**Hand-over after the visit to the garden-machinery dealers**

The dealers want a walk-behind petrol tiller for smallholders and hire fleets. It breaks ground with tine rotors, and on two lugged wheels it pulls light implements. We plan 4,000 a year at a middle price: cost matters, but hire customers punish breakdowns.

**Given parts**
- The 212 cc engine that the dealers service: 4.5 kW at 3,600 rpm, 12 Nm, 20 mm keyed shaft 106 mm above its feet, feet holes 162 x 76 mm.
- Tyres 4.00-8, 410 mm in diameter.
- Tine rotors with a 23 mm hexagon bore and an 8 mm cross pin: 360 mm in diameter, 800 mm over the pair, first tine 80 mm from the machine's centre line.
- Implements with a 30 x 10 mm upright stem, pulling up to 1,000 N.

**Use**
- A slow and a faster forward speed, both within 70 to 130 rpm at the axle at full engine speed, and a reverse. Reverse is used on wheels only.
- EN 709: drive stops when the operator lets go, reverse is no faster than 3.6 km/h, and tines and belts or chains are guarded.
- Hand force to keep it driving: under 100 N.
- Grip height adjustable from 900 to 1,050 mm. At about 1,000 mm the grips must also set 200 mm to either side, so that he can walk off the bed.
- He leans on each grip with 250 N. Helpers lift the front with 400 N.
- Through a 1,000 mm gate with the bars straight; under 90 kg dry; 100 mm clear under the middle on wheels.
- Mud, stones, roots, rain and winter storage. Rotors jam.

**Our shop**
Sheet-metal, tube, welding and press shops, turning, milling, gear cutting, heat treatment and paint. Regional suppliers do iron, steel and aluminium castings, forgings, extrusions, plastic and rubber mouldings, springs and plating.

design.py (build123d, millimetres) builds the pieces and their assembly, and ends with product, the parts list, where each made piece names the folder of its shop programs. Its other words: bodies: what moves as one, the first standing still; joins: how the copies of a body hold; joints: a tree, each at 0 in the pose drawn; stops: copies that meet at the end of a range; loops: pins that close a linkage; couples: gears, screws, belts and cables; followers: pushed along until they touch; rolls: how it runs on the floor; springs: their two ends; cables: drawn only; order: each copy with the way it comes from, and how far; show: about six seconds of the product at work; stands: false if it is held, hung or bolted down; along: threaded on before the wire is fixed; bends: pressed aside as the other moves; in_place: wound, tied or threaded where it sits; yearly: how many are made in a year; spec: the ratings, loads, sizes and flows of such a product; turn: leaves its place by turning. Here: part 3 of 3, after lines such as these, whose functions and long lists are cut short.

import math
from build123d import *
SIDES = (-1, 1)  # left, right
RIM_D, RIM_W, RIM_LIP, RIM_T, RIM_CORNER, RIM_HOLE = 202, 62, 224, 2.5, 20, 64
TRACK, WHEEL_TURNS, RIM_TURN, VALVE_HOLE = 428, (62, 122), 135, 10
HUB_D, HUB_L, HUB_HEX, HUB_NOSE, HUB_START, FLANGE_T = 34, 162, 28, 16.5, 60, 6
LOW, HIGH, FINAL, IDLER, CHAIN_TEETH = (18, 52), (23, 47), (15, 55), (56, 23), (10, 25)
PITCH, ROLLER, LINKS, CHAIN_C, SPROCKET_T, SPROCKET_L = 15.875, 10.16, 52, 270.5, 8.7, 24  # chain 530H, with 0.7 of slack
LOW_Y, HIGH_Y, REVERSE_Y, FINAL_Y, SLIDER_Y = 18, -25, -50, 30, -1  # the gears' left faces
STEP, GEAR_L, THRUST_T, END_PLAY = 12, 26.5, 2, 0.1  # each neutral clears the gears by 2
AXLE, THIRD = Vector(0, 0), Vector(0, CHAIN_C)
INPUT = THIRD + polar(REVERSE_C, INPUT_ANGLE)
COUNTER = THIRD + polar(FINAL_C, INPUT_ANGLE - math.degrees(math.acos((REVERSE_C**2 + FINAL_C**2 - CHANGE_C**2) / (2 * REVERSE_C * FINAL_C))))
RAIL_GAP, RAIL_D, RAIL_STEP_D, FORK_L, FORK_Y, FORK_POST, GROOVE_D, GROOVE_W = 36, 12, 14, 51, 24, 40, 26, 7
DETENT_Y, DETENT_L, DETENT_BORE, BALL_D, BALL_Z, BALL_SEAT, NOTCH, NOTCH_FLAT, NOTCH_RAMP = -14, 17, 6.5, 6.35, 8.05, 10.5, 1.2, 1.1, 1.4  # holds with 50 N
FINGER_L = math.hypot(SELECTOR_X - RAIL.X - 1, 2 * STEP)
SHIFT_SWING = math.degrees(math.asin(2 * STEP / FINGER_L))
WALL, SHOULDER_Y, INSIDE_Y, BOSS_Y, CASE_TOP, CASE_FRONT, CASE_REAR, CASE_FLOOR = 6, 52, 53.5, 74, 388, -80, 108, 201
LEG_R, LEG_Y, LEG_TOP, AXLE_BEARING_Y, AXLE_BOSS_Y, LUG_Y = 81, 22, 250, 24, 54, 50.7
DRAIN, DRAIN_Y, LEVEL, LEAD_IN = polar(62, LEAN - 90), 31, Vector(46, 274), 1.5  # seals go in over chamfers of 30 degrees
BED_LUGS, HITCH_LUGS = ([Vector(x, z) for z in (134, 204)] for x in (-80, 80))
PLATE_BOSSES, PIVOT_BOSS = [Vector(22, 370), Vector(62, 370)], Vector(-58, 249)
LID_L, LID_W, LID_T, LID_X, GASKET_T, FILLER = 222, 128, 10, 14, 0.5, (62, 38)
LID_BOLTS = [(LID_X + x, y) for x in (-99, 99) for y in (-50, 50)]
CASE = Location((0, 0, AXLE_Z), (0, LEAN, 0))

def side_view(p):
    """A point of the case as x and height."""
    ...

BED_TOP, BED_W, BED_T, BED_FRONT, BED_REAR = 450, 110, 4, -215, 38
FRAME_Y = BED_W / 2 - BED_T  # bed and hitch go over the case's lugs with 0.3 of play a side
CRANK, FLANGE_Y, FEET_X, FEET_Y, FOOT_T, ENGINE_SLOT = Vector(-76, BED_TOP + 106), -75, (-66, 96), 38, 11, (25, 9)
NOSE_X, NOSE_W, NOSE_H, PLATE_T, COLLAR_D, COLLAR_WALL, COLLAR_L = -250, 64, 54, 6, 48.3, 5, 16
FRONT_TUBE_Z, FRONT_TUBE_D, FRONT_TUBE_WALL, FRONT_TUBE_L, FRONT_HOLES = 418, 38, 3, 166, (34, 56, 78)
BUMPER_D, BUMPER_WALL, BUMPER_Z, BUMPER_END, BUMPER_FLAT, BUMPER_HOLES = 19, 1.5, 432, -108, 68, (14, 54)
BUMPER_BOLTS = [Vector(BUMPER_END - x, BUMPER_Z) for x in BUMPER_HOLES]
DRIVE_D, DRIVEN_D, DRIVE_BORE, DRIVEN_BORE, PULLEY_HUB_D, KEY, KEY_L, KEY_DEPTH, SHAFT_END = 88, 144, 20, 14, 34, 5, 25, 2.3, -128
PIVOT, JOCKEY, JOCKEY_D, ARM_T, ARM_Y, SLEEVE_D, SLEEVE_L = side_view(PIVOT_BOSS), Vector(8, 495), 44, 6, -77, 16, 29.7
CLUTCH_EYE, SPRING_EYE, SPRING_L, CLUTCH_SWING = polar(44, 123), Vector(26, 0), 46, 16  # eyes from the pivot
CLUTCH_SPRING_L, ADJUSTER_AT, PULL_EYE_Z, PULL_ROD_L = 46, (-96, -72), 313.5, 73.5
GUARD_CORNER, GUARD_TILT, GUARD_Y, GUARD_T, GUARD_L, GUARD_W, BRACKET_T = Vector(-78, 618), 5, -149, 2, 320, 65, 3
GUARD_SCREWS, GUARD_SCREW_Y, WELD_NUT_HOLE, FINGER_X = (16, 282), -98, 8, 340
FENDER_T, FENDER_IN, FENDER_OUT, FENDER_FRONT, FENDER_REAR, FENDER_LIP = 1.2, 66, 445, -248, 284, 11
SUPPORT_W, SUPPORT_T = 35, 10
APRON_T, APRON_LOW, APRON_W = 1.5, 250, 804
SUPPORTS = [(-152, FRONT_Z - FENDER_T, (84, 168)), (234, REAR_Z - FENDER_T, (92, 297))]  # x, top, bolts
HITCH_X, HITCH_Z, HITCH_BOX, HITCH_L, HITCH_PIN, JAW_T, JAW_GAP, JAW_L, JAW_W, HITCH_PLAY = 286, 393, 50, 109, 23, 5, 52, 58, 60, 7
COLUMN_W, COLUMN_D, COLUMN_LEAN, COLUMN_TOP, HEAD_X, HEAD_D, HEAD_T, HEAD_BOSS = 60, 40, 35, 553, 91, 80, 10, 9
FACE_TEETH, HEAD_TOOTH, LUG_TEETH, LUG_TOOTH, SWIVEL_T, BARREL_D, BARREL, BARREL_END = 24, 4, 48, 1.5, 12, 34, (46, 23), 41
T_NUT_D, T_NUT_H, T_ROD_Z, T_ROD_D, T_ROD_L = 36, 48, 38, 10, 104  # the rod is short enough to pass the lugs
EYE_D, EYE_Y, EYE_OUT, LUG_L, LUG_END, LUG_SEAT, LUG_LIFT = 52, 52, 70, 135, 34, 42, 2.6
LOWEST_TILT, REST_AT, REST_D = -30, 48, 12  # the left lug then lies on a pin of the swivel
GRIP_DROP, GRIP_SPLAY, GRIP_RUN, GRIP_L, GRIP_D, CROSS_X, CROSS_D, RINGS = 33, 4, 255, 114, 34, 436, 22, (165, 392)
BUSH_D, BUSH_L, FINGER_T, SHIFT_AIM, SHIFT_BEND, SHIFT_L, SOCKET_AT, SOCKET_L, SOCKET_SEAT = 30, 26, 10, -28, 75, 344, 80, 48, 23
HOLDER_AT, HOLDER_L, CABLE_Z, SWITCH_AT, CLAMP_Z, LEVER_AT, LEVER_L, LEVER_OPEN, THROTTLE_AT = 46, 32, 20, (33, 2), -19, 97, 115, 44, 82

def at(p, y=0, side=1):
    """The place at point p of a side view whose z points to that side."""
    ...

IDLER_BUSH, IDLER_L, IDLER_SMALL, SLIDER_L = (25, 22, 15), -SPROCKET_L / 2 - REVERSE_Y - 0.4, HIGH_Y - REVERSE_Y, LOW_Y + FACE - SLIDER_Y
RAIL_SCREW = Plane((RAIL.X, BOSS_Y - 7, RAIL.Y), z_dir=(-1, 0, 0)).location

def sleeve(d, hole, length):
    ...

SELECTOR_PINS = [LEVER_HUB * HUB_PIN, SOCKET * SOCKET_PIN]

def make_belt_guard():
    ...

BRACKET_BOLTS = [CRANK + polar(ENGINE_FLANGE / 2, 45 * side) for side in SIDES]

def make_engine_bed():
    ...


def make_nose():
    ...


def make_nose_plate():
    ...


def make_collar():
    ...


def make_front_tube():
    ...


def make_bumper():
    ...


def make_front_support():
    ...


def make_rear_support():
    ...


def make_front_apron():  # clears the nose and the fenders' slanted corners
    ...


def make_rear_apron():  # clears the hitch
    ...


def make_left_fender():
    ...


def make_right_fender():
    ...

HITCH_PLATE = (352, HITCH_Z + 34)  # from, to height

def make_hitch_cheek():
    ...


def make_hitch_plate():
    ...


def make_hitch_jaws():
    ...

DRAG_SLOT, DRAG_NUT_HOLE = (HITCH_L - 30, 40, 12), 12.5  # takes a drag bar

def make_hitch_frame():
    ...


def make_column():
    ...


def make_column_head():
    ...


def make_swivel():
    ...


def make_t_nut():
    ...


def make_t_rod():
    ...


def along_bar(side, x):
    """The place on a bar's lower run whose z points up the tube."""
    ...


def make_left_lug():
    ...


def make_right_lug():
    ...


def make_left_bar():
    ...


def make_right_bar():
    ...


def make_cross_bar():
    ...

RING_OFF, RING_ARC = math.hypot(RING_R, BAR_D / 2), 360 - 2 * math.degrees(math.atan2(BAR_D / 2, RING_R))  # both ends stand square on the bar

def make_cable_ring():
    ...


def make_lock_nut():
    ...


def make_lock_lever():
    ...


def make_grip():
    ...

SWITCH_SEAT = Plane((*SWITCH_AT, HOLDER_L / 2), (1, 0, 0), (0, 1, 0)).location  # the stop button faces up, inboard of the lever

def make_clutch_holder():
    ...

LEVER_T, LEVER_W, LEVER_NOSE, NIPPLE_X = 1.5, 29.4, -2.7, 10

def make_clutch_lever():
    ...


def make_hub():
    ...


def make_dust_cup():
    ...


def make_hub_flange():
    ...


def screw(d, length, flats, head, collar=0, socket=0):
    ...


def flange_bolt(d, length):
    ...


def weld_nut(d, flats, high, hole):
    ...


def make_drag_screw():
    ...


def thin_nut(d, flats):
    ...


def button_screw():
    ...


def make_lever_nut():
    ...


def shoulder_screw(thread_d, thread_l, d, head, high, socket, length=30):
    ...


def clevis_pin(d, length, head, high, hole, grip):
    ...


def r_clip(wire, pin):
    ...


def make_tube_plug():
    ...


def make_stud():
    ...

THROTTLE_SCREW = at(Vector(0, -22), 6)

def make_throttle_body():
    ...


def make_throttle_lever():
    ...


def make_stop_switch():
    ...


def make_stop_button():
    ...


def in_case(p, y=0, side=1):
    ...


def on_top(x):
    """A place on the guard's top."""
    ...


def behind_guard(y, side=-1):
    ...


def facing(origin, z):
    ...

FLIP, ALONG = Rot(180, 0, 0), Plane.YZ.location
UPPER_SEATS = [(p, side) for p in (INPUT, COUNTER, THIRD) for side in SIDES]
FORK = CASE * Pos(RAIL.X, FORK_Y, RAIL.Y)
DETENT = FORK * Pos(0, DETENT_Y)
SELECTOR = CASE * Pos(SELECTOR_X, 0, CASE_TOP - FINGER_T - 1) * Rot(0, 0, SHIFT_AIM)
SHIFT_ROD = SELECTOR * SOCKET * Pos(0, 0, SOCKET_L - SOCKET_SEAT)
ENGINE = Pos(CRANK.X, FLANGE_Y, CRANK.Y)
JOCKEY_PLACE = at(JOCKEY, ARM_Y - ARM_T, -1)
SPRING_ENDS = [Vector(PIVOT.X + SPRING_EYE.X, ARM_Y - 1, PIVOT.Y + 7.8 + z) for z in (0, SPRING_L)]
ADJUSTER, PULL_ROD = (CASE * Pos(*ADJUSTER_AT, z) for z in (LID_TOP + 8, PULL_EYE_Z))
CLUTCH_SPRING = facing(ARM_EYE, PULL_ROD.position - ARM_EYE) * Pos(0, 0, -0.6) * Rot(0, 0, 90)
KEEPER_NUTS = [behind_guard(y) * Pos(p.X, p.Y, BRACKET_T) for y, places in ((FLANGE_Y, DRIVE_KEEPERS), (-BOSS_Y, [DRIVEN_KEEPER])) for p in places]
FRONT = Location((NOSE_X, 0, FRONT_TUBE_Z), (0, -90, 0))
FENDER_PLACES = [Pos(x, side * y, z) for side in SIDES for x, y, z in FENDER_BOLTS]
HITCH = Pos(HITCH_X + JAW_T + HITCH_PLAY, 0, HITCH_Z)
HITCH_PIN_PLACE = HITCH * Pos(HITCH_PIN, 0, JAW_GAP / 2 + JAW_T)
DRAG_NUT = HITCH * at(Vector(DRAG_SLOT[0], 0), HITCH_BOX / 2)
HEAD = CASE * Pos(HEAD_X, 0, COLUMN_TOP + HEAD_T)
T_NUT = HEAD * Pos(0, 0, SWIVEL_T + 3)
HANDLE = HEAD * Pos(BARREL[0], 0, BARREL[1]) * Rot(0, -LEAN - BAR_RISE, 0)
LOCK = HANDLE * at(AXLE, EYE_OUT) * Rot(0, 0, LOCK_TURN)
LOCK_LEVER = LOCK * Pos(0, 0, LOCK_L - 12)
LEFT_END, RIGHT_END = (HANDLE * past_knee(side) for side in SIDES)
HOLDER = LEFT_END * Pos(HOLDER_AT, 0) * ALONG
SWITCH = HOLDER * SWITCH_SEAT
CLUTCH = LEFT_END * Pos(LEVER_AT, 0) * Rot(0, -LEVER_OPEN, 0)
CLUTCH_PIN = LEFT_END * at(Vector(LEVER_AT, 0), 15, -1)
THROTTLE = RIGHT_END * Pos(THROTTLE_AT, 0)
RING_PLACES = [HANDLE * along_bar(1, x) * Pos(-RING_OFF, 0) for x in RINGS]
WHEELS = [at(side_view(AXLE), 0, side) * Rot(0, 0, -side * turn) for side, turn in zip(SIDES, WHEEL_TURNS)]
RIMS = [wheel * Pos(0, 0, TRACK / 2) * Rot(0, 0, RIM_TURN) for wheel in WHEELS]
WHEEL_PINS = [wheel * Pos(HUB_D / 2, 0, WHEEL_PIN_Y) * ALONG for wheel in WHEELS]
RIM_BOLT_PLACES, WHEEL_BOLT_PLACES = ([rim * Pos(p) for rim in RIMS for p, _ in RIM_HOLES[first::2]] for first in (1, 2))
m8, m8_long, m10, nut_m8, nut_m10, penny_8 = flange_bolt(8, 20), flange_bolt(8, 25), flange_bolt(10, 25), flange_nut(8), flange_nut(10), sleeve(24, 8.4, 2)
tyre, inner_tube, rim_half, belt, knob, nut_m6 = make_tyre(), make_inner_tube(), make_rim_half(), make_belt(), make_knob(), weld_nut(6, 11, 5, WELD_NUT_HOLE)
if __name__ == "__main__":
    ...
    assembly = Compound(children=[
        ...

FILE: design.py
        *[at(p, FLANGE_Y - BRACKET_T, -1) * button_screw() for p in BRACKET_BOLTS],  # Guard bracket bolt
        behind_guard(GUARD_Y, 1) * make_belt_guard(),  # Belt guard-1
        *[on_top(x) * flange_bolt(6, 12) for x in GUARD_SCREWS],  # Guard screw
        *[place * nut_m6 for place in (*[on_top(x) * Pos(0, 0, -GUARD_T - BRACKET_T) * FLIP for x in GUARD_SCREWS], *KEEPER_NUTS)],  # Weld nut
        *[place * Pos(0, 0, 5) * shoulder_screw(6, 11, 8, 13, 5.5, 4, 50) for place in KEEPER_NUTS],  # Belt keeper

        Pos() * make_engine_bed(),  # Engine bed-1
        *[at(side_view(p), side * BED_W / 2, side) * m10 for p in BED_LUGS + HITCH_LUGS for side in SIDES],  # Frame bolt
        Pos(NOSE_X + PLATE_T, 0, BED_TOP - BED_T) * make_nose(),  # Nose-1
        Pos(NOSE_X, 0, BED_TOP - BED_T) * ALONG * make_nose_plate(),  # Nose plate-1

        FRONT * make_collar(),  # Collar-1
        FRONT * make_front_tube(),  # Front tube-1
        FRONT * Pos(0, 0, FRONT_TUBE_L) * make_tube_plug(),  # Tube plug-1
        Pos(BUMPER_END, 0, BUMPER_Z) * make_bumper(),  # Bumper-1

        *[at(p, side * (BED_W / 2 + 2 * BUMPER_WALL), side) * m8 for p in BUMPER_BOLTS for side in SIDES],  # Bumper bolt
        *[at(p, side * (BED_W / 2 - BED_T), -side) * nut_m8 for p in BUMPER_BOLTS for side in SIDES],  # Bumper nut
        Pos(SUPPORTS[0][0], 0, SUPPORTS[0][1]) * make_front_support(),  # Front support-1
        Pos(SUPPORTS[1][0], 0, SUPPORTS[1][1]) * make_rear_support(),  # Rear support-1
        Pos() * make_left_fender(),  # Left fender-1
        Pos() * make_right_fender(),  # Right fender-1
        Pos() * make_front_apron(),  # Front apron-1
        Pos() * make_rear_apron(),  # Rear apron-1
        *[place * Pos(0, 0, -SUPPORT_T - APRON_T) * FLIP * m8_long for place in FENDER_PLACES],  # Fender bolt
        *[place * Pos(0, 0, FENDER_T) * penny_8 for place in FENDER_PLACES],  # Fender washer
        *[place * Pos(0, 0, FENDER_T + 2) * nut_m8 for place in FENDER_PLACES],  # Fender nut
        *[at(AXLE, y, -1) * make_hitch_cheek() for y in (-FRAME_Y, BED_W / 2)],  # Hitch cheek
        Pos(HITCH_X - PLATE_T, 0, sum(HITCH_PLATE) / 2) * ALONG * make_hitch_plate(),  # Hitch plate-1
        Pos(HITCH_X, 0, HITCH_Z) * make_hitch_jaws(),  # Hitch jaws-1
        HITCH * make_hitch_frame(),  # Hitch frame-1
        DRAG_NUT * weld_nut(10, 17, 8, DRAG_NUT_HOLE),  # Drag bar nut-1
        DRAG_NUT * Pos(0, 0, 16) * make_drag_screw(),  # Drag bar screw-1
        DRAG_NUT * Pos(0, 0, 8) * thin_nut(10, 16),  # Drag bar lock nut-1
        HITCH_PIN_PLACE * clevis_pin(16, 70, 25, 4.5, 4, 64),  # Hitch pin-1
        HITCH_PIN_PLACE * Pos(0, 0, -64) * Rot(0, 0, 180) * r_clip(3.2, 16),  # Hitch clip-1

        HEAD * Pos(0, 0, -HEAD_T) * Rot(0, COLUMN_LEAN, 0) * make_column(),  # Column-1
        HEAD * make_column_head(),  # Column head-1
        HEAD * Pos(0, 0, -HEAD_T - HEAD_BOSS) * make_stud(),  # Stud-1
        HEAD * make_swivel(),  # Swivel-1
        HEAD * Pos(0, 0, SWIVEL_T) * sleeve(30, 17, 3),  # Swivel washer-1
        T_NUT * make_t_nut(),  # T-nut-1
        T_NUT * Pos(-T_NUT_D / 2 - 3, 0, T_ROD_Z) * ALONG * make_t_rod(),  # T-rod-1
        HANDLE * make_left_lug(),  # Left lug-1
        HANDLE * make_right_lug(),  # Right lug-1
        HANDLE * make_left_bar(),  # Left bar-1
        HANDLE * make_right_bar(),  # Right bar-1
        HANDLE * Pos(CROSS_X, 0) * make_cross_bar(),  # Cross bar-1
        *[place * Rot(0, 0, 180 - RING_ARC / 2) * make_cable_ring() for place in RING_PLACES],  # Cable ring
        HANDLE * at(AXLE, -EYE_OUT, -1) * Rot(0, 0, 15) * screw(16, 160, 24, 10),  # Handlebar bolt-1
        LOCK * make_lock_nut(),  # Lock nut-1
        LOCK_LEVER * make_lock_lever(),  # Lock lever-1
        *[end * Pos(GRIP_RUN + 5 - GRIP_L, 0) * ALONG * make_grip() for end in (LEFT_END, RIGHT_END)],  # Grip
        HOLDER * make_clutch_holder(),  # Clutch holder-1
        HOLDER * facing((-18, CLAMP_Z, HOLDER_L / 2), (-1, 0, 0)) * screw(5, 30, 8.5, 5, socket=4),  # Holder screw-1
        SWITCH * make_stop_switch(),  # Stop switch-1
        SWITCH * make_stop_button(),  # Stop button-1
        CLUTCH * make_clutch_lever(),  # Clutch lever-1
        CLUTCH_PIN * shoulder_screw(5, 9.5, 6, 10, 4.5, 3),  # Lever bolt-1
        CLUTCH_PIN * FLIP * make_lever_nut(),  # Lever nut-1
        THROTTLE * make_throttle_body(),  # Throttle control-1
        THROTTLE * THROTTLE_SCREW * screw(4, 12, 7, 4, socket=3),  # Throttle screw-1
        THROTTLE * make_throttle_lever(),  # Throttle lever-1

        *[wheel * Pos(0, 0, HUB_START) * FLIP * make_dust_cup() for wheel in WHEELS],  # Dust cup
        *[wheel * Pos(0, 0, HUB_START) * make_hub() for wheel in WHEELS],  # Hub
        *[wheel * Pos(0, 0, HUB_START + HUB_L - HUB_NOSE) * make_hub_flange() for wheel in WHEELS],  # Hub flange
        *[rim * half * rim_half for rim in RIMS for half in (Pos(), FLIP)],  # Rim half
        *[at(side_view(AXLE), side * TRACK / 2) * tyre for side in SIDES],  # Tyre
        *[rim * inner_tube for rim in RIMS],  # Inner tube
        *[place * Pos(0, 0, RIM_T) * flange_bolt(10, 20) for place in RIM_BOLT_PLACES],  # Rim bolt
        *[place * Pos(0, 0, -RIM_T) * FLIP * nut_m10 for place in RIM_BOLT_PLACES],  # Rim nut
        *[place * Pos(0, 0, RIM_T) * m10 for place in WHEEL_BOLT_PLACES],  # Wheel bolt
        *[place * Pos(0, 0, -RIM_T - FLANGE_T) * FLIP * nut_m10 for place in WHEEL_BOLT_PLACES],  # Wheel nut
        *[place * clevis_pin(8, 40, 14, 3, 2, 36.5) for place in WHEEL_PINS],  # Wheel pin
        *[place * Pos(0, 0, -36.5) * r_clip(2, 8) for place in WHEEL_PINS],  # Wheel clip
    ])


# ---------------------------------------------------------------- the product

def spot(place, *point):
    return list((place * Pos(*point or (0, 0, 0))).position)


def way(place, direction=(0, 0, 1)):
    return list((place * Pos(direction)).position - place.position)


def copies(name, *numbers):
    return [f"{name}-{k}" for k in numbers]


def one(*names):
    return [f"{name}-1" for name in names]


def both(*names):
    return [f"{name}-{k}" for name in names for k in (1, 2)]


def every(name, count):
    return copies(name, *range(1, count + 1))


def thread(d, start, end, male=False, pitch=0):
    return {"male": male, "d": d, "pitch": pitch or {4: 0.7, 5: 0.8, 6: 1, 8: 1.25, 10: 1.5, 16: 2}[d], "from": list(start), "to": list(end)}


def tapped(d, place, z0, z1, pitch=0):
    return thread(d, spot(place, 0, 0, z0), spot(place, 0, 0, z1), pitch=pitch)


def made(material, finish, *names, **more):
    return {name: {"folder": name.lower().replace(" ", "_").replace("-", "_"), "material": material, "finish": finish, **more} for name in names}


def bought(what, *names, material="steel", finish="zinc steel", **more):
    return {name: {"bought": what, "material": material, "finish": finish, **more} for name in names}


def bolts(d, length, *names):
    return bought(f"serrated hex flange bolt M{d} x {length}, class 8.8, zinc plated, DIN 6921", *names, threads=[thread(d, (0, 0, 0), (0, 0, -length), True)])


def nuts(d, *names):
    return bought(f"serrated flange nut M{d}, class 8, zinc plated, DIN 6923", *names, threads=[tapped(d, Pos(), -1, d)])


def hinge(name, on, place, direction=(0, 0, 1), **more):
    return {"name": name, "type": "hinge", "on": on, "moves": name, "at": spot(place), "axis": way(place, direction), **more}


def slide(name, on, place, direction, travel, **more):
    return hinge(name, on, place, direction, type="slide", range=travel, **more)


def via(body, place, point, direction):
    return [body, spot(place, *point), way(place, direction)]


def put(names, direction=(0, 0, 1), travel=60):
    return {"put": [names] if isinstance(names, str) else names, "from": list(direction), "travel": travel}


def each(names, direction=(0, 0, 1), travel=60):
    return [put(name, direction, travel) for name in names]


def moved(names, *path):
    return {"put": [names] if isinstance(names, str) else names, "path": [list(move) for move in path]}


def group(name, first, *steps):
    return {"group": name, "steps": [{"put": [first]}, *steps]}


BLACK, ORANGE, RUBBER, ZINC, BRIGHT = "#3c3f44 paint", "#dc5014 paint", "black rubber", "zinc steel", "steel"
S235, C45, GEAR_STEEL, CAST_STEEL, SPRING = "mild steel S235", "steel C45", "case-hardening steel 16MnCr5", "cast steel", "spring steel"
MOTOR = "four-stroke engine 212 cc, 4.5 kW at 3600 rpm, keyed shaft 20, recoil start"
CONTROL = "friction throttle control for a 25 mm handlebar"
CLUTCH_CABLE = "Bowden clutch cable with an M8 adjuster and a swaged eye rod"
STOP = "engine stop button M16, mushroom head 22, latching, 2 A"
LEFT, RIGHT, FORWARD, REARWARD, DOWN = (0, -1, 0), (0, 1, 0), (-1, 0, 0), (1, 0, 0), (0, 0, -1)
OUT_OF_CASE, UNDER_CASE, LIFT = way(CASE), way(CASE, DOWN), way(CASE, (0, 0, 200))
ROD_CENTRED = {"t-rod": T_NUT_D / 2 + 3 - T_ROD_L / 2}
UNLOCKED = {"lock": 3 * 360}
SPREAD = math.degrees(2 * LUG_LIFT / (CROSS_X - EYE_D / 2))
NIPPLE = Vector(NIPPLE_X, CABLE_Z + LEVER_T)
CABLE_PULL = NIPPLE.X - NIPPLE.rotate(Axis.Z, LEVER_OPEN).X
FERRULE = [via("frame", Pos(), (x, -45, z), (-1, 0, -0.2)) for x, z in ((326, 594), (304, 589.6))]
CASING = [via("handle", HOLDER, (0, CABLE_Z, 0), DOWN), via("handle", HANDLE * along_bar(-1, 425), (18, 24, 0), DOWN), via("handle", HANDLE * along_bar(-1, 330), (17, 0, 0), DOWN),
          via("handle", HANDLE * along_bar(-1, 200), (20, 2, 0), (0.3, 0.2, -1)), via("handle", HANDLE, (90, -14, 12), (-0.8, 0.1, -0.6)), via("handle", HANDLE, (30, -14, -30), (-1, -0.1, -0.1)),
          *FERRULE, via("frame", Pos(), (230, -55, 600), (-1, -0.2, 0.4)), via("frame", Pos(), (152, -70, 628), (-1, -0.1, 0)), via("frame", ADJUSTER, (0, 0, 10), DOWN)]


def from_side(side, *names, travel=90):
    return each(names, (0, side, 0), travel)


def bearing(name, k, side):
    return put(copies(f"{name} bearing inner ring", k) + copies(f"{name} bearing outer ring", k), (0, side, 0), 120)


def wheel_steps(k, side):
    def bolted(name):
        four = range(4 * k - 3, 4 * k + 1)
        return put(copies(f"{name} bolt", *four), (0, side, 0)), put(copies(f"{name} nut", *four), (0, -side, 0), 30)

    tube = {"put": [f"Inner tube-{k}"], "in_place": "threaded"}  # tucked in flat and pumped up after bolting
    return [group(f"wheel {k}", f"Tyre-{k}", tube, *from_side(side, f"Rim half-{2 * k - 1}"), *from_side(-side, f"Rim half-{2 * k}"), *bolted("Rim"),
                  group(f"hub {k}", f"Hub-{k}", *from_side(side, f"Hub flange-{k}")), *from_side(-side, f"@hub {k}"), *bolted("Wheel")),
            *from_side(side, f"Dust cup-{k}", f"@wheel {k}", travel=120), put(f"Wheel pin-{k}", way(WHEEL_PINS[k - 1])), put(f"Wheel clip-{k}", way(WHEEL_PINS[k - 1], FORWARD), 30)]


product = {
    "name": "Petrol rotary tiller",
    "yearly": 4000,
    "pieces": {
        **made("cast iron", "grey paint", "Gear case", threads=[
            *[tapped(10, at(p, 0, side), LUG_Y, LUG_Y - 24) for p in BED_LUGS + HITCH_LUGS for side in SIDES],
            *[tapped(8, at(p, 0, -1), BOSS_Y, BOSS_Y - 15) for p in (*PLATE_BOSSES, PIVOT_BOSS)],
            *[tapped(8, Pos(*p), CASE_TOP, CASE_TOP - 10) for p in LID_BOLTS], tapped(6, RAIL_SCREW, 14, 7),
            tapped(12, at(DRAIN), DRAIN_Y, LEG_Y - WALL, 1.5), tapped(12, at(LEVEL), BOSS_Y, INSIDE_Y, 1.5)]),
        **made(GEAR_STEEL, BRIGHT, "Input shaft", threads=[tapped(6, Pos(), SHAFT_END, SHAFT_END + 14)]),
        **made(GEAR_STEEL, BRIGHT, "Countershaft", "Sprocket shaft", "Sliding gear", "Low gear", "High gear", "Final gear", "Reverse idler", "Drive sprocket", "Axle sprocket", "Shift rail"),
        **made("alloy steel 42CrMo4", BRIGHT, "Axle", "Selector shaft"),
        **made(C45, ZINC, "Lever elbow", "Shift lever"),
        **made(S235, BRIGHT, "Counter spacer", "Axle spacer", "Shift finger"),
        **made(CAST_STEEL, BRIGHT, "Shift fork", threads=[tapped(8, Pos(0, DETENT_Y), FORK_POST, FORK_POST - 15)]),
        **made(SPRING, BRIGHT, "Detent spring", "Return spring", "Clutch spring", "Thrust washer"),
        **made("card", "card", "Gasket"),
        **made(S235, BLACK, "Lid", threads=[tapped(12, Pos(*FILLER), LID_T, 0, 1.5), tapped(8, Pos(*ADJUSTER_AT), LID_T, 0)]),
        **made(S235, ZINC, "Lever hub", "Lever socket", "Lock lever", "Tensioner sleeve", "Tensioner arm", "Jockey pin", "Jockey roller", "Clutch lever", "Drive pulley washer", "Driven pulley washer"),
        **made("structural steel S355", ZINC, "T-rod", set=True),
        **made(S235, ZINC, "T-nut", threads=[tapped(16, Pos(), 0, 22)]),
        **made(S235, ZINC, "Lock nut", threads=[tapped(16, Pos(), 0, 26)]),
        **made("cast iron", "dark grey paint", "Drive pulley", "Driven pulley"),
        **made("steel DC01", ORANGE, "Belt guard", "Left fender", "Right fender", "Front apron", "Rear apron", "Rim half"),
        **made("steel DC01", ZINC, "Dust cup"),
        **made(S235, BLACK, "Selector bush", "Back plate", "Guard bracket", "Engine bed", "Nose", "Nose plate", "Collar", "Front tube", "Bumper", "Front support", "Rear support", "Hitch cheek", "Hitch plate", "Hitch jaws", "Hitch frame",
               "Column", "Left bar", "Right bar", "Cross bar", "Cable ring", "Hub", "Hub flange"),
        **made(CAST_STEEL, BLACK, "Column head", threads=[tapped(16, Pos(), -3, -HEAD_T - HEAD_BOSS)]),
        **made(CAST_STEEL, BLACK, "Left lug", threads=[tapped(16, at(AXLE), -EYE_OUT, -EYE_Y - 2)]),
        **made(CAST_STEEL, BLACK, "Swivel", "Right lug"),
        **made("aluminium 6063-T6", BLACK, "Clutch holder", threads=[
            tapped(5, facing((0, CLAMP_Z, HOLDER_L / 2), REARWARD), 1, 18), tapped(16, SWITCH_SEAT, 0, -16, 1)]),
        **made("rubber EPDM", RUBBER, "Grip", "Knob"),
        **bought(MOTOR, "Engine", material="aluminium", finish="aluminium", grams=10500, threads=[tapped(8, at(p - CRANK), 0, 18) for p in BRACKET_BOLTS]),
        **bought(MOTOR, "Crankshaft", finish=BRIGHT, grams=300, threads=[tapped(8, Pos(), SHAFT_END, SHAFT_END + 20)]),

        **bought(MOTOR, "Fan housing", finish=BLACK, grams=1500),
        **bought(MOTOR, "Silencer", finish="dark grey paint", grams=1200),
        **bought(MOTOR, "Fuel tank", finish=ORANGE, grams=1300),
        **bought(MOTOR, "Air cleaner", material="PP", finish="black plastic", grams=700),
        **bought(MOTOR, "Fuel cap", material="PA6", finish="black plastic", grams=60),
        **bought("pneumatic tyre 4.00-8, lug tread, with inner tube", "Tyre", "Inner tube", material="rubber", finish=RUBBER),
        **bought("cogged V-belt BX31, 17 x 11, inside length 787", "Belt", material="rubber", finish=RUBBER),
        **bought(f"endless heavy roller chain 530H, 5/8 x 3/8 inch, 36 kN, {LINKS} links", "Chain", finish="blackened steel", grams=1000),
        **bought("BEARING 6203", "Shaft bearing inner ring", "Shaft bearing outer ring", finish=BRIGHT),
        **bought("BEARING 6205", "Axle bearing inner ring", "Axle bearing outer ring", finish=BRIGHT),
        **bought("sealed ball bearing 6201-2RS, 12 x 32 x 10", "Jockey bearing inner ring", "Jockey bearing outer ring", finish=BRIGHT),
        **bought("bore circlip DIN 472 40 x 1.75, groove 42.5 x 1.85", "Shaft bearing circlip", material=SPRING, finish="blackened steel", flexible=True),
        **bought("bore circlip DIN 472 52 x 2, groove 55 x 2.15", "Axle circlip", material=SPRING, finish="blackened steel", flexible=True),
        **bought("circlip DIN 471 for a 12 mm shaft", "Jockey circlip", material=SPRING, finish="blackened steel", flexible=True),
        **bought("DIN6799 9", "Rail clip", material=SPRING, finish="blackened steel"),
        **bought("wrapped composite bush 22 x 25 x 15", "Idler bush", finish="bronze"),
        **bought("rotary shaft seal 17 x 40 x 7, type A, nbr", "Input seal", material="rubber NBR", finish=RUBBER),
        **bought("three-lip mud seal for tiller axles, 25 x 52 x 12, nbr", "Axle seal", material="rubber NBR", finish=RUBBER),
        **bought("rotary shaft seal 14 x 24 x 7, type A, nbr", "Selector seal", material="rubber NBR", finish=RUBBER),
        **bought("sealing end cap 40 x 7, nbr", "End cap", material="rubber NBR", finish=RUBBER),
        **bought("ribbed end plug for tube 38 x 3", "Tube plug", material="LDPE", finish="black plastic", flexible=True),
        **bought("screw plug DIN910 M12x1.5, steel, hexagon head 13", "Drain plug", "Level plug", threads=[thread(12, (0, 0, 0), (0, 0, -12), True, 1.5)]),
        **bought("filler plug M12x1.5 with a breather, steel", "Breather plug", threads=[thread(12, (0, 0, 0), (0, 0, -12), True, 1.5)]),
        **bought("hexagon weld nut DIN 929 M6", "Weld nut", finish=BLACK, threads=[tapped(6, Pos(), -0.75, 5)]),
        **bought("hexagon weld nut DIN 929 M10", "Drag bar nut", finish=BLACK, threads=[tapped(10, Pos(), -0.75, 8)]),
        **bought("hexagon set screw with dog point DIN 561 M10 x 40, class 8.8", "Drag bar screw", threads=[thread(10, (0, 0, 0), (0, 0, -35), True)]),
        **bought("short-neck cup square bolt ISO 8678 M8 x 25, class 8.8", "Engine bolt", threads=[thread(8, (0, 0, -3), (0, 0, -25), True)]),
        **bought("shoulder screw 8 x 50, M6, ISO 7379, 12.9", "Belt keeper", finish="blackened steel", threads=[thread(6, (0, 0, 0), (0, 0, -11), True)]),
        **bought("ISO7380 M8x16", "Back plate bolt", "Guard bracket bolt"),
        **bought(CLUTCH_CABLE, "Cable adjuster", threads=[thread(8, (0, 0, 0), (0, 0, -34), True)]),
        **bought(CLUTCH_CABLE, "Pull rod"),
        **bought("ISO4035 M8", "Adjuster nut"),
        **bought("ISO4035 M10", "Drag bar lock nut"),
        **bought("flat sealing ring DIN 7603 12 x 16 x 1.5, copper, for M12", "Plug washer", material="copper", finish="copper"),
        **bought(f"BALL {BALL_D}", "Detent ball", finish=BRIGHT),
        **bought("set screw ISO 4026 M8 x 8 with a nylon locking patch", "Detent screw", threads=[thread(8, (0, 0, 0), (0, 0, -8), True)]),
        **bought("ISO4026 M6x8", "Rail screw"),
        **bought("slotted spring pin ISO 8752 5 x 28, heavy duty", "Spring pin", finish="blackened steel"),
        **bought("parallel key DIN6885 A 5 x 5 x 25, steel C45", "Key", finish=BRIGHT),

        **bought("shoulder screw 10 x 30, M8, ISO 7379, 12.9", "Pivot screw", finish="blackened steel", threads=[thread(8, (0, 0, 0), (0, 0, -13), True)]),
        **bought("stud DIN 938 M16 x 35, class 8.8", "Stud", threads=[thread(16, (0, 0, 0), (0, 0, 51), True)]),
        **bought("ISO7089 M16", "Swivel washer"),
        **bought("ISO4017 M16x160", "Handlebar bolt"),
        **bought("ISO4762 M5x30", "Holder screw"),
        **bought("large washer ISO 7093 8 x 24 x 2, zinc plated", "Fender washer"),
        **bolts(6, 12, "Guard screw"), **bolts(6, 16, "Driven pulley bolt"),
        **bolts(8, 20, "Drive pulley bolt", "Bumper bolt"), **bolts(8, 25, "Lid bolt", "Fender bolt"), **bolts(10, 20, "Rim bolt"), **bolts(10, 25, "Frame bolt", "Wheel bolt"),
        **nuts(8, "Engine nut", "Bumper nut", "Fender nut"), **nuts(10, "Rim nut", "Wheel nut"),
        **bought("clevis pin ISO2341 B 16 x 70, 4 mm cross hole, zinc-plated", "Hitch pin"),
        **bought("clevis pin ISO2341 B 8 x 40, 2 mm cross hole, zinc-plated", "Wheel pin"),
        **bought("shoulder screw 6 x 30, M5, ISO 7379, 12.9", "Lever bolt", finish="blackened steel", threads=[thread(5, (0, 0, 0), (0, 0, -9.5), True)]),
        **bought("R-clip 3.2 mm, for 12 to 16 mm pin, DIN11024, zinc-plated", "Hitch clip", material=SPRING, flexible=True),
        **bought("R-clip 2 mm, for 8 to 10 mm pin, DIN11024, zinc-plated", "Wheel clip", material=SPRING, flexible=True),
        **bought("ISO7040 M5", "Lever nut"),
        **bought(CONTROL, "Throttle control", material="zinc", finish=BLACK, threads=[tapped(4, THROTTLE_SCREW, -6.75, -12)]),
        **bought(CONTROL, "Throttle lever", material="PA6", finish="red plastic"),
        **bought("ISO4762 M4x12", "Throttle screw"),
        **bought(STOP, "Stop switch", material="brass", finish="chrome", threads=[thread(16, (0, 0, 0), (0, 0, -14), True, 1)]),
        **bought(STOP, "Stop button", material="PA6", finish="red plastic"),
    },
    "bodies": {
        "frame": ["Gear case-1"],
        "crank": one("Crankshaft", "Drive pulley", "Key", "Drive pulley washer", "Drive pulley bolt"),
        "input": [*one("Input shaft", "Driven pulley", "Driven pulley washer", "Driven pulley bolt"), "Key-2", *both("Shaft bearing inner ring")],
        "slider": ["Sliding gear-1"],
        "counter": [*one("Countershaft", "Low gear", "High gear", "Counter spacer"), *copies("Shaft bearing inner ring", 3, 4)],
        "third": [*one("Sprocket shaft", "Final gear", "Drive sprocket"), *both("Thrust washer"), *copies("Shaft bearing inner ring", 5, 6)],
        "idler": ["Reverse idler-1", *both("Idler bush")],
        "axle": [*one("Axle", "Axle sprocket"), *both("Axle spacer", "Axle bearing inner ring", "Dust cup", "Hub", "Hub flange", "Tyre", "Inner tube", "Wheel pin", "Wheel clip"),
                 *every("Rim half", 4), *every("Rim bolt", 8), *every("Rim nut", 8), *every("Wheel bolt", 8), *every("Wheel nut", 8)],
        "shift": [*one("Selector shaft", "Shift finger", "Lever hub", "Lever elbow", "Lever socket", "Shift lever", "Knob"), *both("Spring pin")],
        "fork": one("Shift fork", "Detent screw", "Detent spring"),
        "ball": ["Detent ball-1"],
        "tensioner": [*one("Tensioner sleeve", "Tensioner arm", "Jockey pin", "Jockey circlip"), *both("Jockey bearing inner ring")],
        "jockey": ["Jockey roller-1", *both("Jockey bearing outer ring")],
        "pull rod": ["Pull rod-1"],
        "hitch": one("Hitch frame", "Drag bar nut", "Drag bar screw", "Drag bar lock nut"),
        "t-nut": ["T-nut-1"],
        "t-rod": ["T-rod-1"],
        "swivel": one("Swivel", "Swivel washer"),
        "handle": one("Left lug", "Left bar", "Cross bar", "Handlebar bolt", "Clutch holder", "Holder screw", "Stop switch", "Lever bolt", "Lever nut", "Grip"),
        "right bar": [*one("Right lug", "Right bar", "Throttle control", "Throttle screw"), *both("Cable ring"), "Grip-2"],
        "lock": ["Lock nut-1", "Lock lever-1", "Knob-2"],
        "clutch": ["Clutch lever-1"],
        "throttle": ["Throttle lever-1"],
        "stop": ["Stop button-1"],
    },
    "joins": [  # MAG fillets; the weld nuts are projection-welded. Stud and handlebar bolt are set in with thread-locking compound
        *[[*one(a, b), "weld"] for a, b in (
            ("Lid", "Selector bush"), ("Lid", "Column"), ("Column", "Column head"), ("Selector shaft", "Shift finger"), ("Lever hub", "Lever elbow"),
            ("Lever socket", "Shift lever"), ("Tensioner arm", "Tensioner sleeve"), ("Tensioner arm", "Jockey pin"),
            ("Engine bed", "Nose"), ("Nose", "Front support"), ("Nose", "Nose plate"), ("Nose plate", "Collar"), ("Collar", "Front tube"), ("Engine bed", "Front support"), ("Hitch plate", "Hitch jaws"),
            ("Left lug", "Left bar"), ("Right lug", "Right bar"), ("Cross bar", "Left bar"), ("Cross bar", "Right bar"), ("Lock nut", "Lock lever"), ("Hitch frame", "Drag bar nut"))],
        *[[cheek, other, "weld"] for cheek in both("Hitch cheek") for other in one("Hitch plate", "Rear support")],
        *[[ring, "Right bar-1", "weld"] for ring in both("Cable ring")],
        *[[*pair, "weld"] for pair in (*zip(both("Hub"), both("Hub flange")), *zip(every("Weld nut", 5), one("Guard bracket", "Back plate", "Guard bracket", "Guard bracket", "Back plate")))],
        *[[name, "Gear case-1", "press"] for name in (*one("Shift rail", "Input seal"), *both("Axle seal"), *every("End cap", 5))],
        *[[*pair, "press"] for pair in (
            ("Selector seal-1", "Selector bush-1"), ("Tube plug-1", "Front tube-1"), ("Knob-1", "Shift lever-1"), ("Knob-2", "Lock lever-1"), ("Grip-1", "Left bar-1"), ("Grip-2", "Right bar-1"),
            *zip(both("Spring pin"), one("Selector shaft", "Lever elbow")), *zip(both("Axle bearing outer ring"), ["Gear case-1"] * 2), *zip(both("Jockey bearing outer ring"), ["Jockey roller-1"] * 2), *zip(both("Idler bush"), ["Reverse idler-1"] * 2),
            *zip(both("Axle bearing inner ring"), ["Axle-1"] * 2), *zip(every("Shaft bearing inner ring", 6), [name for name in one("Input shaft", "Countershaft", "Sprocket shaft") for _ in SIDES]))],
        ["Clutch holder-1", "Left bar-1", "clamp"],
        ["Throttle control-1", "Right bar-1", "clamp"],
    ],
    "joints": [
        hinge("crank", "frame", at(CRANK), DOWN),
        *[hinge(name, "frame", in_case(p), DOWN) for name, p in (("input", INPUT), ("counter", COUNTER), ("third", THIRD), ("idler", THIRD), ("axle", AXLE))],
        # The lever slides the gear through low, neutral, high, neutral and reverse, one STEP apart.
        hinge("shift", "frame", SELECTOR, range=[0, 2 * SHIFT_SWING]),
        slide("fork", "frame", FORK, LEFT, [0, 4 * STEP], holds_by=one("Detent ball", "Shift rail")),
        slide("slider", "input", in_case(INPUT), DOWN, [0, 4 * STEP]),
        slide("ball", "fork", DETENT, (0, 0, 1), [0, NOTCH]),
        hinge("tensioner", "frame", at(PIVOT, ARM_Y), range=[0, CLUTCH_SWING]),
        hinge("jockey", "tensioner", JOCKEY_PLACE),
        slide("pull rod", "frame", PULL_ROD, (0, 0, 1), [0, CABLE_PULL]),
        hinge("hitch", "frame", HITCH_PIN_PLACE, range=[-15, 15]),
        hinge("t-nut", "frame", T_NUT, type="screw", pitch=2, range=[0, 9 * 360], after=ROD_CENTRED, comes_out=True),
        slide("t-rod", "t-nut", T_NUT * Pos(0, 0, T_ROD_Z), REARWARD, [T_NUT_D + 6 - T_ROD_L, 0], holds_by="hand"),
        # Swing locks in steps of 15 degrees, tilt in steps of 7.5. The bars come down on a stop; the other ends of their ranges have none
        hinge("swivel", "frame", HEAD, type="turn-slide", range={"slide": [0, 3.6], "turn": [-45, 45]}, after={**ROD_CENTRED, "t-nut": 720, "swivel.slide": 3.6}, holds_by=one("Swivel", "Column head")),
        hinge("handle", "swivel", HANDLE, LEFT, type="turn-slide", range={"slide": [0, 2 * LUG_LIFT], "turn": [LOWEST_TILT, 45]}, after={**UNLOCKED, "right bar": SPREAD, "handle.slide": LUG_LIFT}, holds_by=one("Left lug", "Swivel")),
        # With the lock slack, the bars spring apart and the lugs ride over their teeth.
        hinge("right bar", "handle", HANDLE * Pos(CROSS_X, (EYE_Y + EYE_OUT) / 2), DOWN, range=[0, SPREAD], after=UNLOCKED, flexes="Cross bar-1", holds_by=one("Right lug", "Lock nut")),
        hinge("lock", "handle", LOCK, type="screw", pitch=2, range=[0, 11 * 360], comes_out=True),
        hinge("clutch", "handle", CLUTCH, RIGHT, range=[0, LEVER_OPEN]),
        hinge("throttle", "right bar", THROTTLE * Pos(36, 0), range=[-35, 35], holds_by=one("Throttle lever", "Throttle control")),  # its cable works the governor inside the engine
        slide("stop", "handle", SWITCH, DOWN, [0, 2]),  # earths the ignition through its two leads
    ],
    "stops": [
        {"joint": "fork", "at": 0, "between": one("Shift fork", "Shift rail")},
        {"joint": "fork", "at": 4 * STEP, "between": one("Shift fork", "Rail clip")},
        {"joint": "handle.turn", "at": LOWEST_TILT, "between": one("Left lug", "Swivel")},
        {"joint": "clutch", "at": 0, "between": one("Clutch lever", "Left bar")},
        {"joint": "clutch", "at": LEVER_OPEN, "between": one("Clutch lever", "Grip")},
    ],
    "loops": [{"between": ["fork", "shift"], "type": "slot", "at": spot(SELECTOR * Rot(0, 0, -SHIFT_AIM - SHIFT_SWING), -FINGER_L, 0, 4), "axis": OUT_OF_CASE, "along": way(CASE, REARWARD)},
              {"between": ["fork", "slider"], "at": spot(in_case(INPUT, SLIDER_Y + SLIDER_L / 2)), "axis": list(RIGHT)}],  # the fork runs in the gear's groove
    "couples": [
        {"follows": "input", "drive": "crank", "between": one("Driven pulley", "Drive pulley"), "belt": "Belt-1"},  # both belts drive, and only while the clutch lever is down
        # This is low gear. In high the sliding gear drives the high gear, in reverse the idler, and in neutral nothing
        {"follows": "counter", "drive": "input", "ratio": -LOW[0] / LOW[1], "between": one("Low gear", "Sliding gear")},
        {"follows": "idler", "drive": "counter", "ratio": -HIGH[1] / IDLER[1], "between": one("Reverse idler", "High gear")},
        {"follows": "third", "drive": "counter", "ratio": -FINAL[0] / FINAL[1], "between": one("Final gear", "Countershaft")},
        {"follows": "axle", "drive": "third", "between": one("Axle sprocket", "Drive sprocket"), "belt": "Chain-1"},
        {"follows": "pull rod", "drive": "clutch", "ratio": CABLE_PULL / LEVER_OPEN, "cable": True},
        {"follows": "tensioner", "drive": "pull rod", "ratio": CLUTCH_SWING / CABLE_PULL, "cable": True},
    ],
    "followers": [{"joint": "ball", "between": one("Detent ball", "Shift rail"), "toward": -1}],
    "bends": [[belt, "Jockey roller-1"] for belt in both("Belt")],
    "springs": [
        {"copy": "Detent spring-1", "from": ["ball", spot(DETENT, 0, 0, BALL_SEAT)], "to": ["fork", spot(DETENT, 0, 0, BALL_SEAT + DETENT_L)]},
        {"copy": "Return spring-1", "from": ["tensioner", list(SPRING_ENDS[0])], "to": ["frame", list(SPRING_ENDS[1])]},
        {"copy": "Clutch spring-1", "from": ["tensioner", spot(CLUTCH_SPRING)], "to": ["pull rod", spot(CLUTCH_SPRING, 0, 0, CLUTCH_SPRING_L)]},
    ],
    "cables": [
        {"d": 2, "finish": BRIGHT, "through": [via("clutch", CLUTCH, (NIPPLE_X, 0, CABLE_Z + LEVER_T), way(Rot(0, LEVER_OPEN, 0), FORWARD)), via("handle", HOLDER, (0, CABLE_Z, HOLDER_L), DOWN), *CASING,
                                               via("pull rod", PULL_ROD, (0, 0, PULL_ROD_L), DOWN)]},
        {"d": 6, "finish": RUBBER, "through": CASING},
        {"d": 9, "finish": ZINC, "through": FERRULE},
        {"d": 1, "finish": ZINC, "through": [via("pull rod", CLUTCH_SPRING, (0, 0, CLUTCH_SPRING_L - 5), DOWN), via("tensioner", CLUTCH_SPRING, (0, 0, 6), DOWN)]},
        {"d": 5, "finish": RUBBER, "through": [via("right bar", THROTTLE, (-13, 0, 21), FORWARD), via("right bar", HANDLE * along_bar(1, CROSS_X), (-14, 17, 8), DOWN),
                                               *[via("right bar", ring, (-2, 0, 0), DOWN) for ring in RING_PLACES[::-1]],
                                               via("handle", HANDLE, (40, 24, -22), (-1, 0, -0.3)), via("frame", Pos(), (380, 46, 586), (-1, 0.2, -0.1)), via("frame", Pos(), (263, 60, 597), (-1, 0.2, 0.4)), via("frame", ENGINE, (200, 152, 112), FORWARD)]},
        *[{"d": 2.5, "finish": RUBBER, "through": [via("handle", SWITCH, (0, gap, -26), DOWN), via("handle", HANDLE * along_bar(-1, 450), (14, gap - 40, 0), (0, 0.4, -1)),
                                                   via("handle", HANDLE * along_bar(-1, 330), (15, gap - 9, 0), DOWN), via("handle", HANDLE * along_bar(-1, 190), (22, gap - 9, 0), (0.4, 0.1, -1)),
                                                   via("handle", HANDLE, (70, 8 + gap, -4), (-0.7, 0.1, -0.7)), via("frame", Pos(), (400, 36, 590 + gap), (-1, 0.4, -0.2)),
                                                   via("frame", Pos(), (200, 84, 590 + gap), FORWARD), via("frame", Pos(), (60, 76, 556 + gap), (-1, -0.4, -0.2)), via("frame", ENGINE, (77, 110 + 4 * gap, -10), FORWARD)]} for gap in (-1.5, 1.5)],
    ],
    "rolls": {"along": list(FORWARD), "wheels": [["axle", *both("Tyre")]], "driven_by": "axle"},
    "stands": False,  # held by the grips, with 70 N; to park it, an implement or drag bar goes into the hitch
    "spec": {
        "size": [1445, 890, 1065], "grams": 83000,
        "work": [{"drive": "clutch", "by": "hand", "out": "tensioner", "travel": CLUTCH_SWING, "newtons": 8000}],
        "loads": [{"joint": "crank", "newton_metres": 12}, {"joint": "shift", "newtons": 200}, *[{"on": grip, "newtons": 250, "way": list(DOWN)} for grip in both("Grip")],
                  {"on": "Front tube-1", "newtons": 400, "way": [0, 0, 1]}, {"on": "Hitch frame-1", "newtons": 1000, "way": list(REARWARD)}],
    },
    "order": [
        {"put": ["Gear case-1"]},
        put("Axle sprocket-1", OUT_OF_CASE, 450), put("Drive sprocket-1", OUT_OF_CASE, 200), {"put": ["Chain-1"], "in_place": "threaded"},  # the axle sprocket is lowered in the chain's loop
        *from_side(1, "Axle-1", travel=200),
        *[step for k, side in enumerate(SIDES, 1) for step in (*from_side(side, f"Axle spacer-{k}", travel=130), bearing("Axle", k, side), *from_side(side, f"Axle circlip-{k}", f"Axle seal-{k}", travel=110))],
        group("idler", "Reverse idler-1", *from_side(-1, "Idler bush-1"), *from_side(1, "Idler bush-2")),
        *each(["Final gear-1", "@idler"], OUT_OF_CASE, 200), *from_side(1, "Sprocket shaft-1", travel=150),
        moved("High gear-1", way(CASE, (3, 0, 4)), LIFT), put("Low gear-1", OUT_OF_CASE, 200), *from_side(1, "Countershaft-1", travel=150),
        *from_side(-1, "Counter spacer-1", "Thrust washer-1"), *from_side(1, "Thrust washer-2"),
        group("shifter", "Sliding gear-1", put("Shift fork-1", way(CASE, FORWARD))), moved("@shifter", (0, -STEP, 0), LIFT),
        *from_side(-1, "Input shaft-1", travel=160), *from_side(1, "Shift rail-1", travel=160), put("Rail clip-1", OUT_OF_CASE), put("Rail screw-1", way(CASE, FORWARD), 30),
        *[step for k, ((_, side), cap) in enumerate(zip(UPPER_SEATS, ["Input seal-1", *every("End cap", 5)]), 1) for step in (bearing("Shaft", k, side), *from_side(side, f"Shaft bearing circlip-{k}", cap))],
        *each(one("Detent ball", "Detent spring", "Detent screw", "Gasket"), OUT_OF_CASE),
        group("lid", "Lid-1", *each(one("Selector bush", "Column", "Column head", "Stud", "Selector seal"), OUT_OF_CASE),
              group("selector", "Shift finger-1", put("Selector shaft-1", OUT_OF_CASE)), put("@selector", UNDER_CASE),
              group("elbow", "Lever hub-1", put("Lever elbow-1", OUT_OF_CASE)), moved("@elbow", way(CASE, (0, 0, 15.5)), way(CASE, (80, 0, 0))), put("Spring pin-1", way(SELECTOR, LEFT), 30)),
        put("@lid", OUT_OF_CASE), put(every("Lid bolt", 4), OUT_OF_CASE, 30),
        *each(["Plug washer-1", "Breather plug-1"], OUT_OF_CASE, 20), *each(["Plug washer-2", "Drain plug-1", "Plug washer-3", "Level plug-1"], RIGHT, 20),
        group("adjuster", "Cable adjuster-1", put("Adjuster nut-1", UNDER_CASE), put("Pull rod-1", UNDER_CASE)), put("@adjuster", OUT_OF_CASE, 100),

        group("bed", "Engine bed-1", *each(one("Nose", "Front support"), DOWN), *each(one("Nose plate", "Collar", "Front tube", "Tube plug"), FORWARD),
              put(one("Engine", "Crankshaft", "Fan housing", "Fuel tank", "Fuel cap", "Silencer", "Air cleaner"), travel=400),
              moved(both("Engine bolt"), (0, 0, -26), (50, 0, 0), (0, 0, -200)), put(copies("Engine bolt", 3, 4), DOWN, 130),
              moved(both("Engine nut"), (0, 0, 11), (-100, 0, 0), (0, 0, 400)), *[moved(f"Engine nut-{k}", (0, 0, 11), (0, 200 * side, 0)) for k, side in enumerate(SIDES, 3)],
              put("Bumper-1", FORWARD, 150),
              *[step for k, side in enumerate(SIDES, 1) for step in (put(copies("Bumper bolt", k, k + 2), (0, side, 0)), moved(copies("Bumper nut", k, k + 2), (0, -14 * side, 0), (70, 0, -10), (0, 0, -200)))]),
        put("@bed", FORWARD, 300),
        group("hitch", "Hitch plate-1", put(both("Hitch cheek"), FORWARD), put("Rear support-1"), put("Hitch jaws-1", REARWARD)), put("@hitch", REARWARD, 200),
        *[put(copies("Frame bolt", *range(k, 9, 2)), (0, side, 0), 30) for k, side in enumerate(SIDES, 1)],
        group("socket", "Hitch frame-1", group("drag screw", "Drag bar screw-1", *from_side(-1, "Drag bar lock nut-1")), *from_side(1, "Drag bar nut-1", "@drag screw")),
        put("@socket", REARWARD), put("Hitch pin-1", travel=75), put("Hitch clip-1", REARWARD, 40),
        group("bracket", "Guard bracket-1", put("Weld nut-1", way(on_top(0), DOWN), 10), put(copies("Weld nut", 3, 4), LEFT)),
        group("back plate", "Back plate-1", put("Weld nut-2", way(on_top(0), DOWN), 10), put("Weld nut-5", LEFT)),
        *from_side(-1, "@back plate", "@bracket", *both("Guard bracket bolt", "Back plate bolt")),
        put("Key-1", REARWARD, 10), put("Key-2", way(CASE, REARWARD), 10),
        group("tensioner", "Tensioner arm-1", *from_side(-1, "Tensioner sleeve-1", "Jockey pin-1"),
              group("roller", "Jockey roller-1", bearing("Jockey", 1, 1), bearing("Jockey", 2, -1)), *from_side(-1, "@roller", "Jockey circlip-1")),
        *from_side(-1, "@tensioner", "Pivot screw-1", "Return spring-1", "Clutch spring-1"),
        *from_side(-1, *[f"{name} pulley{part}-1" for name in ("Drive", "Driven") for part in ("", " washer", " bolt")]),
        *[{"put": [name], "in_place": "threaded"} for name in both("Belt")],  # rolled over the pulleys' rims
        put(every("Belt keeper", 3), LEFT),
        group("shift lever", "Lever socket-1", *each(one("Shift lever", "Knob"), way(SHIFT_ROD))), put("@shift lever", way(SHIFT_ROD)), put("Spring pin-2", way(SELECTOR * SELECTOR_PINS[1]), 30),
        *each(one("Swivel", "Swivel washer"), OUT_OF_CASE),
        group("T-handle", "T-nut-1", put("T-rod-1", way(T_NUT, REARWARD), 90)), put("@T-handle", OUT_OF_CASE, 25),
        group("handlebar", "Cross bar-1", *from_side(-1, "Left bar-1", "Left lug-1"), *from_side(1, "Right bar-1", "Right lug-1"), put(both("Cable ring"), way(RING_PLACES[0], FORWARD), 20)),
        put("@handlebar", way(HANDLE, REARWARD), 80), *from_side(-1, "Handlebar bolt-1", travel=170),  # the bars are sprung apart to go over the teeth
        group("lock", "Lock nut-1", *from_side(1, "Lock lever-1"), put("Knob-2", way(LOCK, REARWARD))), *from_side(1, "@lock"),
        put("Clutch holder-1", way(HOLDER), 220), put("Holder screw-1", way(HOLDER, FORWARD), 35), put(one("Stop switch", "Stop button"), way(SWITCH), 40),
        put(one("Throttle control", "Throttle lever"), way(RIGHT_END, REARWARD), 200), put("Throttle screw-1", way(RIGHT_END, RIGHT), 20),
        put("Grip-1", way(HOLDER), 120), put("Grip-2", way(RIGHT_END, REARWARD), 120),
        put("Clutch lever-1", way(LEFT_END)), put("Lever bolt-1", way(CLUTCH_PIN)), put("Lever nut-1", way(CLUTCH_PIN, DOWN)),
        *wheel_steps(1, -1), *wheel_steps(2, 1),
        *from_side(-1, "Left fender-1"), *from_side(1, "Right fender-1"),
        moved("Front apron-1", (0, 0, -20), (-300, 0, 0)), moved("Rear apron-1", (0, 0, -20), (300, 0, 0)),

        put(every("Fender bolt", 8), DOWN, 28),
        *[moved(copies(name, *range(k, k + 4)), (0, 0, 15), (0, 400 * side, 0)) for name in ("Fender washer", "Fender nut") for k, side in zip((1, 5), SIDES)],
        *from_side(-1, "Belt guard-1"), put(both("Guard screw"), way(on_top(0)), 15),
    ],
    "show": [
        {"move": {"throttle": 30, "clutch": LEVER_OPEN}, "seconds": 0.8}, {"move": {"crank": 7200}, "seconds": 3, "steady": True}, {"move": {"clutch": 0}, "seconds": 0.6},
    ],
}
